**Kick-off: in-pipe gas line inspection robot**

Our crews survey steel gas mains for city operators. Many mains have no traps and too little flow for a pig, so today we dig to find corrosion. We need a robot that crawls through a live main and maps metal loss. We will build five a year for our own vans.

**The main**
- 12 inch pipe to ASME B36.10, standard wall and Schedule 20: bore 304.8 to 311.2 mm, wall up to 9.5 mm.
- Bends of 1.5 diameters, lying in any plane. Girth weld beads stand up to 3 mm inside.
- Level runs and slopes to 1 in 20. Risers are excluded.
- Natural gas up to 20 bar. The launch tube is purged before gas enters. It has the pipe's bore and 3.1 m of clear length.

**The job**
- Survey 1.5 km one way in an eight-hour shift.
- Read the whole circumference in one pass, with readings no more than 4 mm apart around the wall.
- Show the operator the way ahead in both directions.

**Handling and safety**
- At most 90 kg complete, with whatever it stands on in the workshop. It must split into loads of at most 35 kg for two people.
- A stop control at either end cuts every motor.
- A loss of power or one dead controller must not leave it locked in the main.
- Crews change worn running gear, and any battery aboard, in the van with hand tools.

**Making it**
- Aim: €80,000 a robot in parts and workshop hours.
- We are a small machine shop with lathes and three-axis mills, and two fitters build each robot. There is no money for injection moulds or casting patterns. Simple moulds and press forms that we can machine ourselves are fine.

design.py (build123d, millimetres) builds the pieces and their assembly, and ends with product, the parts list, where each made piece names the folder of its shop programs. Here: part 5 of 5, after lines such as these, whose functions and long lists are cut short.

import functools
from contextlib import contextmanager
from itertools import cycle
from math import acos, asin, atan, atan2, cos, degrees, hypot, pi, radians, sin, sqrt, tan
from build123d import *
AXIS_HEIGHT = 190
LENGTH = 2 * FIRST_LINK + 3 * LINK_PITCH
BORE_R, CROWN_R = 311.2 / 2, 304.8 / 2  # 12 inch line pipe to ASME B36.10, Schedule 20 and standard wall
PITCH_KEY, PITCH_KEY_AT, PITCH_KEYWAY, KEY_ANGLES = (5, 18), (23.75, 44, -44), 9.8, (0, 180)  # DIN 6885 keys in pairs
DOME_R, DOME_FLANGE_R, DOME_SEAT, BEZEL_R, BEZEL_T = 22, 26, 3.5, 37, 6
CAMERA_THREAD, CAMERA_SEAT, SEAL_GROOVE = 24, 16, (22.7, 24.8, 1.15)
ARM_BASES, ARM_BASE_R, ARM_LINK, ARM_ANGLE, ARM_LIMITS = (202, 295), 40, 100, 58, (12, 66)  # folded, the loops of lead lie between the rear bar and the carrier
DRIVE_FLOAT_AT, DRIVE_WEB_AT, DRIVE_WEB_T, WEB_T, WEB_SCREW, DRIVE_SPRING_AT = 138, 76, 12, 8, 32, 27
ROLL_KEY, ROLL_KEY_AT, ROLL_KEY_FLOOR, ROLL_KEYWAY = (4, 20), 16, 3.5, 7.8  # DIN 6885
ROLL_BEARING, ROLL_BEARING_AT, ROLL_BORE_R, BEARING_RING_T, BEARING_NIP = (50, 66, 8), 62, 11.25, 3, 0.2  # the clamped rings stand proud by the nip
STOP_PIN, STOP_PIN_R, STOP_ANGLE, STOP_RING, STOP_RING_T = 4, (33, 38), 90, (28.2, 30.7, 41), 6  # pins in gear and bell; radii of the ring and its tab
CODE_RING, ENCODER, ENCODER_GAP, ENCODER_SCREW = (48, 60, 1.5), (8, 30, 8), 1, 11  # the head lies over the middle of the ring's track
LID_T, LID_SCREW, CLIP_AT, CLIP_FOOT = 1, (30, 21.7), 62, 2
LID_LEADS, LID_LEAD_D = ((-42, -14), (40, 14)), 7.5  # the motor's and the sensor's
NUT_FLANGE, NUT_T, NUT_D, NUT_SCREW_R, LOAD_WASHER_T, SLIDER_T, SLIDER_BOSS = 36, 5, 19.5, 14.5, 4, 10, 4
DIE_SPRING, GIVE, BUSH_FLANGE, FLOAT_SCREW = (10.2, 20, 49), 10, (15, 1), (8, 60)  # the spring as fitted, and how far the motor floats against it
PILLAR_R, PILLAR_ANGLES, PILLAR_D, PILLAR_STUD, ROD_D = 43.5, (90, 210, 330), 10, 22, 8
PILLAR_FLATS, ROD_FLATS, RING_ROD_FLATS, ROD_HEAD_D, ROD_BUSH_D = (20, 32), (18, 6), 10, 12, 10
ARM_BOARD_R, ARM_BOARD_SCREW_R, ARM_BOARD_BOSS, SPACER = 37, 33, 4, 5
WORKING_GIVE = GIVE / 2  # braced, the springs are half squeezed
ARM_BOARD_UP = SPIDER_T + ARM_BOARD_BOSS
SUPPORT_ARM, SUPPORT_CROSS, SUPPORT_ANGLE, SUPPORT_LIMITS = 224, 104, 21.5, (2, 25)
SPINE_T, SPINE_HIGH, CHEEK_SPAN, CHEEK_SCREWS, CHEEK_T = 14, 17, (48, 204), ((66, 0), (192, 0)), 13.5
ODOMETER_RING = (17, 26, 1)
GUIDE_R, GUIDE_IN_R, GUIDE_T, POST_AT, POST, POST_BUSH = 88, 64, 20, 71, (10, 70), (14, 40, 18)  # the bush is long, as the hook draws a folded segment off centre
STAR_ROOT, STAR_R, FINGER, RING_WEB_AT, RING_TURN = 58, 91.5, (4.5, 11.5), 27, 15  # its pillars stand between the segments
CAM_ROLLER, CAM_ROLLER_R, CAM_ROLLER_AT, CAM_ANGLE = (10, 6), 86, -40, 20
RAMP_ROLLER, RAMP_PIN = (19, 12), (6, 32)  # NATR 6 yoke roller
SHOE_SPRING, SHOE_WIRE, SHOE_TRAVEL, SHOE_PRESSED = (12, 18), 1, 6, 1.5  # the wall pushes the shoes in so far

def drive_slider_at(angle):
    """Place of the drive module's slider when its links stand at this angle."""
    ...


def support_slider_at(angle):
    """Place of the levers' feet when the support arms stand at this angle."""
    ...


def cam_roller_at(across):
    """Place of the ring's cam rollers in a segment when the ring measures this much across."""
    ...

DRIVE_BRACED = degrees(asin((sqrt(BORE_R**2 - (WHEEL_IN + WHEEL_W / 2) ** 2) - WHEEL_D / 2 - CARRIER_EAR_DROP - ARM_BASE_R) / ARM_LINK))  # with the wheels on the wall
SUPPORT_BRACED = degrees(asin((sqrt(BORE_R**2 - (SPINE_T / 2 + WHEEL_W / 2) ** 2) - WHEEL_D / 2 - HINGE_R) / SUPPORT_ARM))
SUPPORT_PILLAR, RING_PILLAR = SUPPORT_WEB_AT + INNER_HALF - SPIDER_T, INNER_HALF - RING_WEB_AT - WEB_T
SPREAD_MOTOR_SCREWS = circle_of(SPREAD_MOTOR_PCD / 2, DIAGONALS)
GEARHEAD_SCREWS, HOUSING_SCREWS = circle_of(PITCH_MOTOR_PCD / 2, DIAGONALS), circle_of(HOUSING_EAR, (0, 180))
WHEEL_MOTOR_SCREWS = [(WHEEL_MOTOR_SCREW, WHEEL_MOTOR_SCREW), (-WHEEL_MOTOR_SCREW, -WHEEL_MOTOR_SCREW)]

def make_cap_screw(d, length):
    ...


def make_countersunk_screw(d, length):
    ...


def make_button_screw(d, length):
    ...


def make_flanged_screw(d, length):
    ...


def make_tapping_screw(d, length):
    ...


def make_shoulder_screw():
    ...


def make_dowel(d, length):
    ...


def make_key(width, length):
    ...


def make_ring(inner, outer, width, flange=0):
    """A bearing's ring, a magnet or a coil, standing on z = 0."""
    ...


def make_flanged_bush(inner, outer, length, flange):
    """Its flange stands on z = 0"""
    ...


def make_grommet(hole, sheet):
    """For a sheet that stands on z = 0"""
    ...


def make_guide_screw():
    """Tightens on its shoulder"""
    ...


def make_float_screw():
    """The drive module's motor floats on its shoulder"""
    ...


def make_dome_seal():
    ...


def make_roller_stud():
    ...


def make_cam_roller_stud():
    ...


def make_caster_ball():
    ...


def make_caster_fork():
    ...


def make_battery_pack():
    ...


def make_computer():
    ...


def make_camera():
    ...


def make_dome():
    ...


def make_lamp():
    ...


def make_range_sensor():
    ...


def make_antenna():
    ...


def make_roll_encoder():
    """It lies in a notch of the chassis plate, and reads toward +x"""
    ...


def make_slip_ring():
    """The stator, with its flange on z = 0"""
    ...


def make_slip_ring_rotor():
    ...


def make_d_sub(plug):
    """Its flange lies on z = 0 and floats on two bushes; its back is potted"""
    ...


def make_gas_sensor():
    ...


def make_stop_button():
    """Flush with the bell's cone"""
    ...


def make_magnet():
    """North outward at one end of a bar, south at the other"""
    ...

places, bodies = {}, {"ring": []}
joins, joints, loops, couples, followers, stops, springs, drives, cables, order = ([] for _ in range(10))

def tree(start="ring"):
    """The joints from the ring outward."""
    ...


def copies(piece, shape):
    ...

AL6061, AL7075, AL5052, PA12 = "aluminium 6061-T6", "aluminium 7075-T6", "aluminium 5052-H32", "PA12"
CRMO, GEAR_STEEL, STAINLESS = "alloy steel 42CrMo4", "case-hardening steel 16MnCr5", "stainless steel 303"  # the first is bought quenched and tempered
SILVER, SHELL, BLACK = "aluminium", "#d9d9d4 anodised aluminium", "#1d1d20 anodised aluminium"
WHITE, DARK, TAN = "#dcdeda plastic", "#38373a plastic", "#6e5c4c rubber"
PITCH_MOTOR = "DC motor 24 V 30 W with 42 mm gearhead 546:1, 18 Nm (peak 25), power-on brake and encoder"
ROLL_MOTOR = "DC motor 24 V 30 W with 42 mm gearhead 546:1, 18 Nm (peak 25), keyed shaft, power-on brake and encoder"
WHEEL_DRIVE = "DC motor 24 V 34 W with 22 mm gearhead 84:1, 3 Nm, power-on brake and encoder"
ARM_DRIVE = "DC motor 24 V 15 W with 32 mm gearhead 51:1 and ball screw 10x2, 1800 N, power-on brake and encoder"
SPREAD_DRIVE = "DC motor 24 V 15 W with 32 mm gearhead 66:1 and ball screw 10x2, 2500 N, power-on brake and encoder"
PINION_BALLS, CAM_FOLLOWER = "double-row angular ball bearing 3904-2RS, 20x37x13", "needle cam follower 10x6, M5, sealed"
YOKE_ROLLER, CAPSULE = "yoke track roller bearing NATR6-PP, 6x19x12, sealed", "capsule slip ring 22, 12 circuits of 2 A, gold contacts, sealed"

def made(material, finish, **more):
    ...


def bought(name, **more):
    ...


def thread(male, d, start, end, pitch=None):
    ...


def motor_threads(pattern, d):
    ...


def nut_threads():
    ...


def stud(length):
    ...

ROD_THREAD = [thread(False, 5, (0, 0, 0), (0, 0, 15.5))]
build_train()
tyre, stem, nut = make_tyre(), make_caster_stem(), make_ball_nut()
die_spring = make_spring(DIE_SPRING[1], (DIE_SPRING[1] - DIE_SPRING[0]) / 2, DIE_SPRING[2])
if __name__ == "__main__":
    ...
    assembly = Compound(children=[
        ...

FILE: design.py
        *copies("Roll bearing inner", make_ring(ROLL_BEARING[0], 57.8, ROLL_BEARING[2])),  # Roll bearing inner
        *copies("Roller outer", make_ring(9.2, 16, 11)),  # Roller outer
        *copies("Roller stud", make_roller_stud()),  # Roller stud
        *copies("Cam roller", make_ring(7.3, *CAM_ROLLER)),  # Cam roller
        *copies("Cam roller stud", make_cam_roller_stud()),  # Cam roller stud
        *copies("Ramp roller", make_ring(14.2, RAMP_ROLLER[0], RAMP_ROLLER[1] - 1)),  # Ramp roller
        *copies("Ramp roller inner", make_ring(RAMP_PIN[0] + 0.02, 14, RAMP_ROLLER[1])),  # Ramp roller inner
        *copies("Ball caster stem", stem),  # Ball caster stem
        *copies("Ball caster", make_caster_ball()),  # Ball caster
        *copies("Brake caster stem", stem),  # Brake caster stem
        *copies("Brake caster", make_caster_fork()),  # Brake caster
        *copies("Battery pack", make_battery_pack()),  # Battery pack
        *copies("Computer", make_computer()),  # Computer
        *copies("Camera", make_camera()),  # Camera
        *copies("Dome", make_dome()),  # Dome

        *copies("Dome seal", make_dome_seal()),  # Dome seal
        *copies("Lamp", make_lamp()),  # Lamp
        *copies("Range sensor", make_range_sensor()),  # Range sensor
        *copies("Antenna", make_antenna()),  # Antenna
        *copies("Locator coil", make_ring(2 * BEZEL_R - 0.3, 92, 13)),  # Locator coil
        *copies("Roll encoder", make_roll_encoder()),  # Roll encoder
        *copies("Encoder ring", make_ring(*CODE_RING)),  # Encoder ring
        *copies("Slip ring", make_slip_ring()),  # Slip ring
        *copies("Slip ring rotor", make_slip_ring_rotor()),  # Slip ring rotor
        *copies("Gas sensor", make_gas_sensor()),  # Gas sensor
        *copies("Stop button", make_stop_button()),  # Stop button
        *copies("Odometer sensor", make_dowel(4, SPINE_T - 3)),  # Odometer sensor
        *copies("Odometer magnet", make_ring(*ODOMETER_RING)),  # Odometer magnet
        *copies("Angle magnet", make_ring(0, 6, 3)),  # Angle magnet
        *copies("Magnet", make_magnet()),  # Magnet
        *copies("Shoulder screw", make_shoulder_screw()),  # Shoulder screw
        *copies("Guide screw", make_guide_screw()),  # Guide screw
        *copies("Float screw", make_float_screw()),  # Float screw
        *copies("Die spring", die_spring),  # Die spring
        *copies("Drive spring", die_spring),  # Drive spring
        *copies("Stop sleeve", make_ring(ROD_D + 0.2, 10, DIE_SPRING[2] - GIVE)),  # Stop sleeve
        *copies("Key 5x18", make_key(*PITCH_KEY)),  # Key 5x18
        *copies("Key 4x20", make_key(*ROLL_KEY)),  # Key 4x20
        *copies("Key 2x16", make_key(2, 16)),  # Key 2x16
        *copies("Key 2x10", make_key(2, 10)),  # Key 2x10
        *copies("Spacer", make_ring(3.2, 6, SPACER)),  # Spacer
        *copies("Long spacer", make_ring(3.2, 6, ARM_BOARD_UP)),  # Long spacer
        *copies("Lid grommet", make_grommet(LID_LEAD_D, LID_T)),  # Lid grommet
        *copies("Rod bush", make_ring(ROD_D + 0.05, ROD_BUSH_D + 0.04, SLIDER_T)),  # Rod bush
        *copies("Float bush", make_flanged_bush(ROD_D, ROD_BUSH_D, WEB_T + BUSH_FLANGE[1], BUSH_FLANGE[0])),  # Float bush
        *copies("Harness plug", make_d_sub(True)),  # Harness plug
        *copies("Harness socket", make_d_sub(False)),  # Harness socket
        *copies("Dowel 5x24", make_dowel(5, 24)),  # Dowel 5x24
        *copies("Dowel 6x32", make_dowel(6, 32)),  # Dowel 6x32
        *copies("Dowel 3x10", make_dowel(3, 10)),  # Dowel 3x10
        *copies("Dowel 4x16", make_dowel(STOP_PIN, 16)),  # Dowel 4x16
        *copies("Dowel 5x16", make_dowel(5, 16)),  # Dowel 5x16
        *copies("Dowel 10x70", make_dowel(*POST)),  # Dowel 10x70
        *copies("Cap screw M2x8", make_cap_screw(2, 8)),  # Cap screw M2x8
        *copies("Cap screw M3x6", make_cap_screw(3, 6)),  # Cap screw M3x6
        *copies("Cap screw M3x12", make_cap_screw(3, 12)),  # Cap screw M3x12
        *copies("Cap screw M3x16", make_cap_screw(3, 16)),  # Cap screw M3x16
        *copies("Cap screw M3x25", make_cap_screw(3, 25)),  # Cap screw M3x25
        *copies("Cap screw M4x12", make_cap_screw(4, 12)),  # Cap screw M4x12
        *copies("Cap screw M4x16", make_cap_screw(4, 16)),  # Cap screw M4x16
        *copies("Cap screw M4x25", make_cap_screw(4, 25)),  # Cap screw M4x25
        *copies("Cap screw M4x40", make_cap_screw(4, 40)),  # Cap screw M4x40
        *copies("Cap screw M5x16", make_cap_screw(5, 16)),  # Cap screw M5x16
        *copies("Cap screw M5x20", make_cap_screw(5, 20)),  # Cap screw M5x20
        *copies("Cap screw M5x30", make_cap_screw(5, 30)),  # Cap screw M5x30
        *copies("Cap screw M5x40", make_cap_screw(5, 40)),  # Cap screw M5x40
        *copies("Countersunk screw M3x8", make_countersunk_screw(3, 8)),  # Countersunk screw M3x8
        *copies("Countersunk screw M3x12", make_countersunk_screw(3, 12)),  # Countersunk screw M3x12
        *copies("Countersunk screw M3x16", make_countersunk_screw(3, 16)),  # Countersunk screw M3x16
        *copies("Countersunk screw M3x20", make_countersunk_screw(3, 20)),  # Countersunk screw M3x20
        *copies("Countersunk screw M4x16", make_countersunk_screw(4, 16)),  # Countersunk screw M4x16
        *copies("Countersunk screw M4x20", make_countersunk_screw(4, 20)),  # Countersunk screw M4x20
        *copies("Countersunk screw M4x30", make_countersunk_screw(4, 30)),  # Countersunk screw M4x30
        *copies("Button screw M3x6", make_button_screw(3, 6)),  # Button screw M3x6
        *copies("Button screw M3x8", make_button_screw(3, 8)),  # Button screw M3x8
        *copies("Button screw M3x12", make_button_screw(3, 12)),  # Button screw M3x12
        *copies("Button screw M4x8", make_button_screw(4, 8)),  # Button screw M4x8
        *copies("Button screw M4x12", make_button_screw(4, 12)),  # Button screw M4x12
        *copies("Button screw M4x16", make_button_screw(4, 16)),  # Button screw M4x16
        *copies("Flanged screw M4x8", make_flanged_screw(4, 8)),  # Flanged screw M4x8
        *copies("Tapping screw 2.9x9.5", make_tapping_screw(2.9, 9.5)),  # Tapping screw 2.9x9.5
        *copies("Tapping screw 3.5x16", make_tapping_screw(3.5, 16)),  # Tapping screw 3.5x16
    ])

    pieces = {
        "Nose band": made(AL6061, BLACK, threads=[thread(False, CAMERA_THREAD, (0, 0, BEZEL_T), (0, 0, CAMERA_SEAT), 1)]),
        "Bezel": made("acetal (POM)", "black plastic"),
        "Charge contact": made("brass C360", "brass"),
        "Side petal": made(PA12, WHITE),
        "Top petal": made(PA12, WHITE),
        "Front bulkhead": made(AL6061, SILVER),
        "Nose board": made("FR4", "green plastic"),
        "Drive shell": made(AL5052, SHELL),
        "Left vent": made(PA12, DARK),
        "Right vent": made(PA12, DARK),
        "Chassis plate": made(AL6061, BLACK),
        "Drive web": made(AL6061, SILVER),
        "Drive float": made(AL7075, SILVER),
        "Drive slider": made("phosphor bronze", "bronze"),
        "Push rod": made(AL7075, BLACK),
        "Front arm link": made(AL7075, BLACK),
        "Rear arm link": made(AL7075, BLACK),
        "Cross bar": made(CRMO, "blackened steel"),
        "Board frame": made(PA12, "black plastic"),
        "Drive board": made("FR4", "green plastic"),
        "Roll bell": made(AL6061, SHELL),
        "Bearing ring": made(AL7075, SILVER),
        "Roll hub": made(AL7075, SILVER),
        "Roll gear": made(CRMO, "blackened steel"),
        "Roll pinion": made(CRMO, "blackened steel"),
        "Roll motor plate": made(AL6061, SILVER),
        "Stop ring": made(AL7075, SILVER),
        "Rotor fork": made(PA12, "black plastic"),
        "Carrier body": made(AL6061, SILVER),
        "Head plug": made(AL6061, SILVER),
        "Gear cap": made(AL6061, SILVER),
        "Wheel motor plate": made(AL7075, SILVER),
        "Carrier lid": made(AL5052, SILVER),
        "Lead clip": made(PA12, WHITE),
        "Side plate": made(AL7075, BLACK),
        "Side cover": made(PA12, "black plastic"),
        "Front axle": made(CRMO, "blackened steel"),
        "Rear axle": made(CRMO, "blackened steel"),
        "Drive hub": made(AL6061, BLACK),
        "Drive tyre": made("TPU", TAN),
        "Idler hub": made(AL6061, BLACK),
        "Idler tyre": made("TPU", TAN),
        "Tongue": made(AL7075, SILVER),
        "Bell cover": made(PA12, "#26282c plastic"),
        "Deck": made(AL6061, SILVER),
        "Motor bracket": made(AL6061, SILVER),
        "Pinion housing": made(AL6061, SILVER),
        "Pitch axle": made(CRMO, "blackened steel"),
        "Axle spacer": made(AL6061, SILVER),
        "Link shroud": made(AL5052, SHELL),
        "Harness clip": made(PA12, "black plastic"),
        "Top cover": made(PA12, DARK),
        "Bottom cover": made(PA12, DARK),
        "Pod": made(PA12, WHITE),
        "Pod rim": made(PA12, "black plastic"),
        "Link board": made("FR4", "green plastic"),
        "Cradle floor": made(AL6061, BLACK),
        "Cradle cheek": made(PA12, "black plastic"),
        "Cradle plate": made(AL5052, BLACK),
        "Cradle leg": made(AL6061, BLACK),
        "Support bell": made(AL6061, SHELL),
        "Support shell": made(AL5052, SHELL),
        "Spider": made(AL6061, BLACK),
        "Spreader web": made(AL6061, BLACK),
        "Motor float": made(AL6061, BLACK),
        "Support slider": made(AL7075, BLACK),
        "Support pillar": made(AL7075, BLACK, threads=stud(SUPPORT_PILLAR)),
        "Support guide rod": made(STAINLESS, "stainless steel", threads=ROD_THREAD),
        "Support arm": made(AL7075, BLACK),
        "Arm cheek": made(PA12, DARK),
        "Lever": made(AL7075, SILVER),
        "Lever axle": made(STAINLESS, "stainless steel"),
        "Arm board": made("FR4", "green plastic"),
        "Ring bell": made(AL6061, BLACK),
        "Post bush": made("phosphor bronze", "bronze"),
        "Slider star": made(AL7075, BLACK),
        "Cam plate": made(CRMO, "blackened steel"),
        "Ring pillar": made(AL7075, BLACK, threads=stud(RING_PILLAR)),
        "Ring guide rod": made(STAINLESS, "stainless steel", threads=ROD_THREAD),
        "Backing bar": made("mild steel S235", "blackened steel"),
        "Pole": made("mild steel S235", "blackened steel"),
        "Ramp": made(PA12, "black plastic"),
        "Second ramp": made(PA12, "black plastic"),
        "Third ramp": made(PA12, "black plastic"),
        "Fourth ramp": made(PA12, "black plastic"),
        "Fifth ramp": made(PA12, "black plastic"),
        "Sixth ramp": made(PA12, "black plastic"),
        "Shoe": made(PA12, "#4d443e plastic"),
        "Shoe cap": made("stainless steel 316", "#5c534b stainless steel"),
        "Hall board": made("FR4", "green plastic"),
        "Shoe spring": made("stainless steel 304", "stainless steel"),
        "Post spring": made("spring steel", "blackened steel"),
        "Web bush": made(PA12, "black plastic"),
        "Slider bush": made(PA12, "black plastic"),
        "Pitch motor": bought(PITCH_MOTOR, finish="black paint", grams=760, threads=motor_threads(GEARHEAD_SCREWS, 4)),
        "Pitch motor shaft": bought(PITCH_MOTOR, finish="steel", grams=33),
        "Roll motor": bought(ROLL_MOTOR, finish="black paint", grams=760, threads=motor_threads(GEARHEAD_SCREWS, 4)),
        "Roll motor shaft": bought(ROLL_MOTOR, finish="steel", grams=33),
        "Wheel motor": bought(WHEEL_DRIVE, finish="black paint", grams=215, threads=motor_threads(WHEEL_MOTOR_SCREWS, 2)),
        "Wheel motor shaft": bought(WHEEL_DRIVE, finish="steel", grams=2.5),
        "Spread motor": bought(SPREAD_DRIVE, finish="black paint", grams=300, threads=motor_threads(SPREAD_MOTOR_SCREWS, 3)),
        "Drive spread motor": bought(ARM_DRIVE, finish="black paint", grams=300, threads=motor_threads(SPREAD_MOTOR_SCREWS, 3)),
        "Drive ball screw": bought(ARM_DRIVE, finish="steel", grams=68),
        "Support ball screw": bought(SPREAD_DRIVE, finish="steel", grams=69),
        "Ring ball screw": bought(SPREAD_DRIVE, finish="steel", grams=61),
        "Ball nut": bought(SPREAD_DRIVE, finish="steel", grams=65, threads=nut_threads()),
        "Drive ball nut": bought(ARM_DRIVE, finish="steel", grams=65, threads=nut_threads()),
        "Load washer": bought("load washer 36x20x4, 5 kN, with amplifier", finish="stainless steel", grams=20),
        "Pitch bevel pinion": bought("stock bevel gear m1.5 z20, carburised, hub ground to 20", finish="steel", grams=48, material=GEAR_STEEL),
        "Pitch bevel wheel": bought("stock bevel gear m1.5 z40, carburised", finish="steel", grams=215, material=GEAR_STEEL),
        "Wheel bevel pinion": bought("bevel pinion shaft m0.8 z15, carburised, hub ground to 10", finish="steel", grams=18, material=GEAR_STEEL),
        "Wheel bevel wheel": bought("bevel gear m0.8 z30 with long boss, carburised", finish="steel", grams=19, material=GEAR_STEEL),
        "Pulley": bought("timing pulley AT3 z18, steel, bore 8 with flat, counterbored", finish="steel", grams=8),
        "Belt": bought("timing belt 6 AT3 420 GEN III", finish="black rubber", grams=6),
        "Pitch bearing outer": bought("BEARING 6902"),
        "Pitch bearing inner": bought("BEARING 6902"),
        "Pinion bearing outer": bought(PINION_BALLS, finish="steel", grams=37),
        "Pinion bearing inner": bought(PINION_BALLS, finish="steel", grams=11),
        "Needle bearing": bought("drawn cup needle bearing HK1010", finish="steel", grams=4),
        "Wheel bearing outer": bought("flanged ball bearing F698-2RS", finish="steel", grams=6),
        "Wheel bearing inner": bought("flanged ball bearing F698-2RS", finish="steel", grams=2.4),
        "Roll bearing outer": bought("crossed roller bearing RA5008UU", finish="steel", grams=45),
        "Roll bearing inner": bought("crossed roller bearing RA5008UU", finish="steel", grams=35),
        "Roller outer": bought("stud roller bearing 16x11, M5, sealed", finish="steel", grams=10),
        "Roller stud": bought("stud roller bearing 16x11, M5, sealed", finish="steel", grams=7, threads=[thread(True, 5, (0, 0, 0), (0, 0, -5))]),
        "Cam roller": bought(CAM_FOLLOWER, finish="steel", grams=1.7),
        "Cam roller stud": bought(CAM_FOLLOWER, finish="steel", grams=3, threads=[thread(True, 5, (0, 0, 0), (0, 0, FINGER[0] - FINGER[1]))]),
        "Ramp roller": bought(YOKE_ROLLER, finish="blackened steel", grams=12),
        "Ramp roller inner": bought(YOKE_ROLLER, finish="blackened steel", grams=8),
        "Ball caster stem": bought("ball caster 45, plate 34x34", finish="chrome", grams=25),
        "Ball caster": bought("ball caster 45, plate 34x34", finish="chrome", grams=130),
        "Brake caster stem": bought("swivel caster 42 with brake, plate 34x34", finish="zinc steel", grams=25),
        "Brake caster": bought("swivel caster 42 with brake, plate 34x34", finish="zinc steel", grams=120),
        "Battery pack": bought("Li-ion battery pack 4S1P 21700, 14.4 V 5 Ah, potted, with protection and thermistor", finish="blue plastic", grams=295),
        "Computer": bought("computer with wireless Ethernet, cased, 9-36 V 6 W", finish="black paint", grams=160),
        "Camera": bought("fisheye camera 190 degrees 1280x960, 5 V 1 W, M24x1", finish="black paint", grams=45, threads=[thread(True, CAMERA_THREAD, (0, 0, CAMERA_SEAT), (0, 0, 5), 1)]),
        "Dome": bought("camera dome 44 with flange", finish="clear", grams=22, material="glass"),
        "Dome seal": bought("ORING 46x1.5", material="rubber NBR"),
        "Lamp": bought("white LED spot 14, 3 V 1 W", finish="white plastic", grams=2),
        "Range sensor": bought("laser range sensor 17, 3.3 V", finish="#3a3835 plastic", grams=5),
        "Antenna": bought("wire antenna 2.4 GHz", finish="steel", grams=1),
        "Locator coil": bought("locator coil 22 Hz, potted", finish="copper", grams=150),
        "Roll encoder": bought("absolute ring encoder head, 3.3 V", finish="black plastic", grams=5),
        "Encoder ring": bought("magnetic code ring 48x60", finish="black plastic", grams=8),
        "Slip ring": bought(CAPSULE, finish="black plastic", grams=22),
        "Slip ring rotor": bought(CAPSULE, finish="black plastic", grams=4),
        "Gas sensor": bought("pressure, temperature and tilt sensor, 3.3 V", finish="black plastic", grams=12),
        "Stop button": bought("flush stop button 12, latching, break contact, sealed, 36 V 1 A", finish="black plastic", grams=5),
        "Odometer sensor": bought("Hall quadrature sensor 4x11, two channels, 3.3 V", finish="black plastic", grams=1),
        "Odometer magnet": bought("magnetic code ring 17x26x1, 32 poles", finish="black plastic", grams=1.2),
        "Angle magnet": bought("MAGNET 6x3"),
        "Magnet": bought("neodymium block magnet N48 44x44x10", finish="black paint", grams=145),
        "Shoulder screw": bought("shoulder screw 5x5.4 M4, hardened stainless, length to order", finish="stainless steel", grams=2.5, threads=[thread(True, 4, (0, 0, 0), (0, 0, -6))]),
        "Guide screw": bought("shoulder screw 4x14 M3, stainless A2-70", finish="stainless steel", grams=2.1, threads=[thread(True, 3, (0, 0, 0), (0, 0, -4.5))]),
        "Float screw": bought("shoulder screw ISO 7379 8x60 M6, 12.9", finish="blackened steel", grams=30, threads=[thread(True, 6, (0, 0, 0), (0, 0, -9.5))]),
        "Die spring": bought("die spring ISO 10243 20x10x51, heavy, 94 N/mm", finish="blackened steel", grams=40),
        "Drive spring": bought("die spring ISO 10243 20x10x51, medium, 56 N/mm", finish="blackened steel", grams=32),
        "Stop sleeve": bought("spacer sleeve 8.2x10x39, steel", finish="steel", grams=8),
        "Key 5x18": bought("parallel key DIN 6885 A 5x5x18", finish="steel", grams=3.3),
        "Key 4x20": bought("parallel key DIN 6885 A 4x4x20", finish="steel", grams=2.4),
        "Key 2x16": bought("parallel key DIN 6885 A 2x2x16", finish="steel", grams=0.5),
        "Key 2x10": bought("parallel key DIN 6885 A 2x2x10", finish="steel", grams=0.3),
        "Spacer": bought("spacer sleeve 3.2x6x5, polyamide", finish="black plastic", grams=0.1),
        "Long spacer": bought("spacer sleeve 3.2x6x18, polyamide", finish="black plastic", grams=0.4),
        "Lid grommet": bought("split rubber grommet 5.5x7.5x1", finish="black rubber", grams=0.1, material="rubber NBR"),
        "Rod bush": bought("plain bush ISO 3547 8x10x10, PTFE on bronze", finish="bronze", grams=2),
        "Float bush": bought("flanged plain bush ISO 3547 8x10x9, PTFE on bronze", finish="bronze", grams=2.7),
        "Harness plug": bought("D-sub plug DE-9, turned contacts 7.5 A, float mount, potted", finish="zinc steel", grams=8),
        "Harness socket": bought("D-sub socket DE-9, turned contacts 7.5 A, float mount, potted", finish="zinc steel", grams=8),
        "Dowel 5x24": bought("hardened dowel pin ISO 8734 5x24", finish="steel", grams=3.7),
        "Dowel 6x32": bought("hardened dowel pin ISO 8734 6x32", finish="steel", grams=7.1),
        "Dowel 3x10": bought("ISO2338 3x10"),
        "Dowel 4x16": bought("hardened dowel pin ISO 8734 4x16", finish="steel", grams=1.6),
        "Dowel 5x16": bought("ISO2338 5x16"),
        "Dowel 10x70": bought("ISO2338 10x70"),
        "Cap screw M2x8": bought("ISO4762 M2x8", finish="stainless steel"),
        "Cap screw M3x6": bought("ISO4762 M3x6", finish="stainless steel"),
        "Cap screw M3x12": bought("ISO4762 M3x12", finish="stainless steel"),
        "Cap screw M3x16": bought("ISO4762 M3x16", finish="stainless steel"),
        "Cap screw M3x25": bought("ISO4762 M3x25", finish="stainless steel"),
        "Cap screw M4x12": bought("ISO4762 M4x12", finish="stainless steel"),
        "Cap screw M4x16": bought("ISO4762 M4x16", finish="stainless steel"),
        "Cap screw M4x25": bought("ISO4762 M4x25", finish="stainless steel"),
        "Cap screw M4x40": bought("ISO4762 M4x40", finish="stainless steel"),
        "Cap screw M5x16": bought("ISO4762 M5x16", finish="stainless steel"),
        "Cap screw M5x20": bought("ISO4762 M5x20", finish="stainless steel"),
        "Cap screw M5x30": bought("ISO4762 M5x30", finish="stainless steel"),
        "Cap screw M5x40": bought("ISO4762 M5x40", finish="stainless steel"),
        "Countersunk screw M3x8": bought("ISO10642 M3x8", finish="stainless steel"),
        "Countersunk screw M3x12": bought("ISO10642 M3x12", finish="stainless steel"),
        "Countersunk screw M3x16": bought("ISO10642 M3x16", finish="stainless steel"),
        "Countersunk screw M3x20": bought("ISO10642 M3x20", finish="stainless steel"),
        "Countersunk screw M4x16": bought("ISO10642 M4x16", finish="stainless steel"),
        "Countersunk screw M4x20": bought("ISO10642 M4x20", finish="stainless steel"),
        "Countersunk screw M4x30": bought("ISO10642 M4x30", finish="stainless steel"),
        "Button screw M3x6": bought("ISO7380 M3x6", finish="stainless steel"),
        "Button screw M3x8": bought("ISO7380 M3x8", finish="stainless steel"),
        "Button screw M3x12": bought("ISO7380 M3x12", finish="stainless steel"),
        "Button screw M4x8": bought("ISO7380 M4x8", finish="stainless steel"),
        "Button screw M4x12": bought("ISO7380 M4x12", finish="stainless steel"),
        "Button screw M4x16": bought("ISO7380 M4x16", finish="stainless steel"),
        "Flanged screw M4x8": bought("flanged button screw ISO 7380-2 M4x8, 10.9", finish="blackened steel", grams=1.3, threads=[thread(True, 4, (0, 0, 0), (0, 0, -8))]),
        "Tapping screw 2.9x9.5": bought("TAPPING 2.9x9.5", finish="stainless steel"),
        "Tapping screw 3.5x16": bought("TAPPING 3.5x16", finish="stainless steel"),
    }
    for name, piece in pieces.items():
        if "bought" not in piece:
            piece["folder"] = name.lower().replace(" ", "_")

    wheels = [drive["joint"] for drive in drives if drive["joint"].endswith("wheels")]
    spreads = {joint["name"]: joint["range"] for joint in joints if joint["name"].endswith("spread")}
    folded = {name: ends[1 if "support" in name else 0] for name, ends in spreads.items()}
    give = {joint["name"]: WORKING_GIVE * sum(joint["range"]) / GIVE for joint in joints if joint["name"].endswith("give")}
    in_pipe = {"drive": drive_slider_at(DRIVE_BRACED) - drive_slider_at(ARM_ANGLE) + WORKING_GIVE, "support": support_slider_at(SUPPORT_BRACED) - support_slider_at(SUPPORT_ANGLE) - WORKING_GIVE,
               "ring": cam_roller_at(2 * (BORE_R + SHOE_PRESSED))[0] - CAM_ROLLER_AT}
    braced = {name: round(in_pipe[name.split()[-2]], 2) for name in spreads} | give | {joint["name"]: -SHOE_PRESSED for joint in joints if joint["name"].endswith("shoe")}
    bend = {joint["name"]: (20 if "front" in joint["name"].split()[0] else -20) for joint in joints if joint["name"].endswith("pitch")}
    product = {
        "name": "In-pipe gas line inspection robot",
        "yearly": 5,
        "pieces": pieces,
        "bodies": bodies,
        "joins": joins,
        "joints": tree(),
        "loops": loops,
        "couples": couples,
        "followers": followers,
        "stops": stops,
        "springs": springs,
        # Braced, a drive screw gives 785 N, or 470 N a carrier, and a support screw 2000 N, or 300 N an arm; the springs have 4 and 11 mm left at the wheels.
        # Pulling wedges the trailing arms tighter (720 N, 850 at peak) and eases the leading ones (270 N). The four carriers pull 690 N, 880 at peak: enough for level and sloping mains, not for a long upright riser.
        # A weld bead would wedge the leading arms, so their spreader backs off as its load washer feels the bead, and the trailing module pushes them over.
        # The magnets bring a wall of 9.5 mm to 1.8 T and draw each segment on to its two rollers with 450 N. So every pole keeps its gap of 4.5 and the pulls cancel, wherever the hub lies.
        # A pitch joint lifts a drive module and a link, held level, with 35 N m of its 47 peak. The two roll joints turn the train between them with its supports slack.
        # Every brake holds only while it is fed. A dead robot goes slack and creeps against its shorted wheel motors, and is towed by a hook on a cross bar of its drive arms; a charger's head on a line can also feed it through the contacts.
        "drives": drives,
        # Battery rail, 28.8 V 20 Ah: in each link two packs in series, a 5 A fuse, a switch that a magnet sets through the top cover, and a diode, so that no link feeds another's cells.
        # Each link's controller reads its own string, and lets the charger in through an electronic fuse of 1 A. The links feed the harness through a 7 A fuse to either side.
        # Brakes, nose and computer hang on this rail, behind fuses of 1 A.
        # Harness: plus, minus, CAN and two stop lines. At each module face a DE-9 plug and socket meet as the spigot goes in (two poles each for plus and minus);
        # each roll joint has a slip ring (four rings each for plus and minus).
        # Motor rail, 28.8 V: behind a high-side switch on each link, drive and arm board, which is on only while both stop lines are live. Each drive board feeds one line, through its stop button,
        # and reads the other: an open button, a broken core or the operator's stop cuts all motors, and the brakes are put on. Radio, lamps and locator stay on.
        # A drive board's watchdog cuts only that module's motors and frees its brakes, so that the other end brings the train home.
        # The links' and supports' boards have the same watchdog. The ring's has none, as a folded ring would drop on to the wall.
        # On each drive board two relays, held open by the battery rail, short the wheel motors when power is lost.
        # Logic rail, 3.3 V 2 A: a step-down converter on each link, drive and arm board; the Hall boards take 80 mA each from the ring's.
        # Link board: two pitch motors (1.6 A peak), their brakes and encoders, one lead each; two pack leads; two harness sockets; the angle chips are on the board.
        # Drive board: two wheel motors (2.4 A peak) and spread motor (0.8 A), each with brake and encoder in one lead; roll motor (1.6 A), its brake and its encoder in three; roll encoder,
        # load washer, gas sensor, stop button, computer, and the trunk to the nose board. Camera and antennas go to the computer.
        # Nose board: a socket for each lamp, range sensor and pair of charge contacts, and for the locator coil; two bus switches give each range sensor a channel.
        # Arm board: spread motor (0.8 A peak) with brake and encoder, load washer, and three sockets for the odometers (a count each 1.8 mm, both ways) or, in the ring, for chains of eight Hall boards.
        # The modules are open to the gas and are purged in the launch tube; the boards are varnished, and the packs and the plugs between the modules potted.
        "cables": cables,
        # Every screw in metal goes in with medium threadlocker. Rods, bells and webs are tightened last, with slider and segments in place.
        "order": order,
        "tools": [{"on": f"Dome-{k + 1}", "at": [0, y, AXIS_HEIGHT], "payload_kg": 0} for k, y in enumerate((DOME_SEAT - DOME_R, LENGTH - DOME_SEAT + DOME_R))],
        "show": [
            {"move": folded | dict.fromkeys(give, 0), "seconds": 1.2},
            {"move": {**bend, "front drive roll": 85, "rear drive roll": 85}, "seconds": 1.5},
            {"move": {**dict.fromkeys(bend, 0), "front drive roll": 0, "rear drive roll": 0}, "seconds": 1.5},
            {"move": braced, "seconds": 1.2},
            {"move": {name: 620 if name.startswith("front") else -620 for name in wheels}, "light": True, "seconds": 2, "steady": True},
        ],
        # Under way it takes 80 W: 26 for computers, sensors and converters, 9 for lamps and locator, 38 for the wheels and 7 for the brakes that hold, at half voltage.
        # Standing in the dark with wheels braked it takes 35 W. Eight hours, five of them under way, take 505 of the 576 Wh.
        "spec": {"grams": 80000, "volts": 28.8, "watts": 63, "run_hours": 8, "loads": [
            {"joint": "front outer link front pitch", "newton_metres": 34},
            {"joint": "front drive roll", "newton_metres": 50},
            {"joint": "front drive spread", "newtons": 1800},
            {"joint": "front support spread", "newtons": 2500},
            {"joint": "ring spread", "newtons": 2500},
            {"on": "Carrier body-1", "newtons": 850, "way": [0, 0, -1]},
            {"on": "Idler hub-5", "newtons": 178, "way": [0, 0, 1]},
            {"on": "Backing bar-4", "newtons": 450, "way": [0, 0, 1]},
        ]},
    }
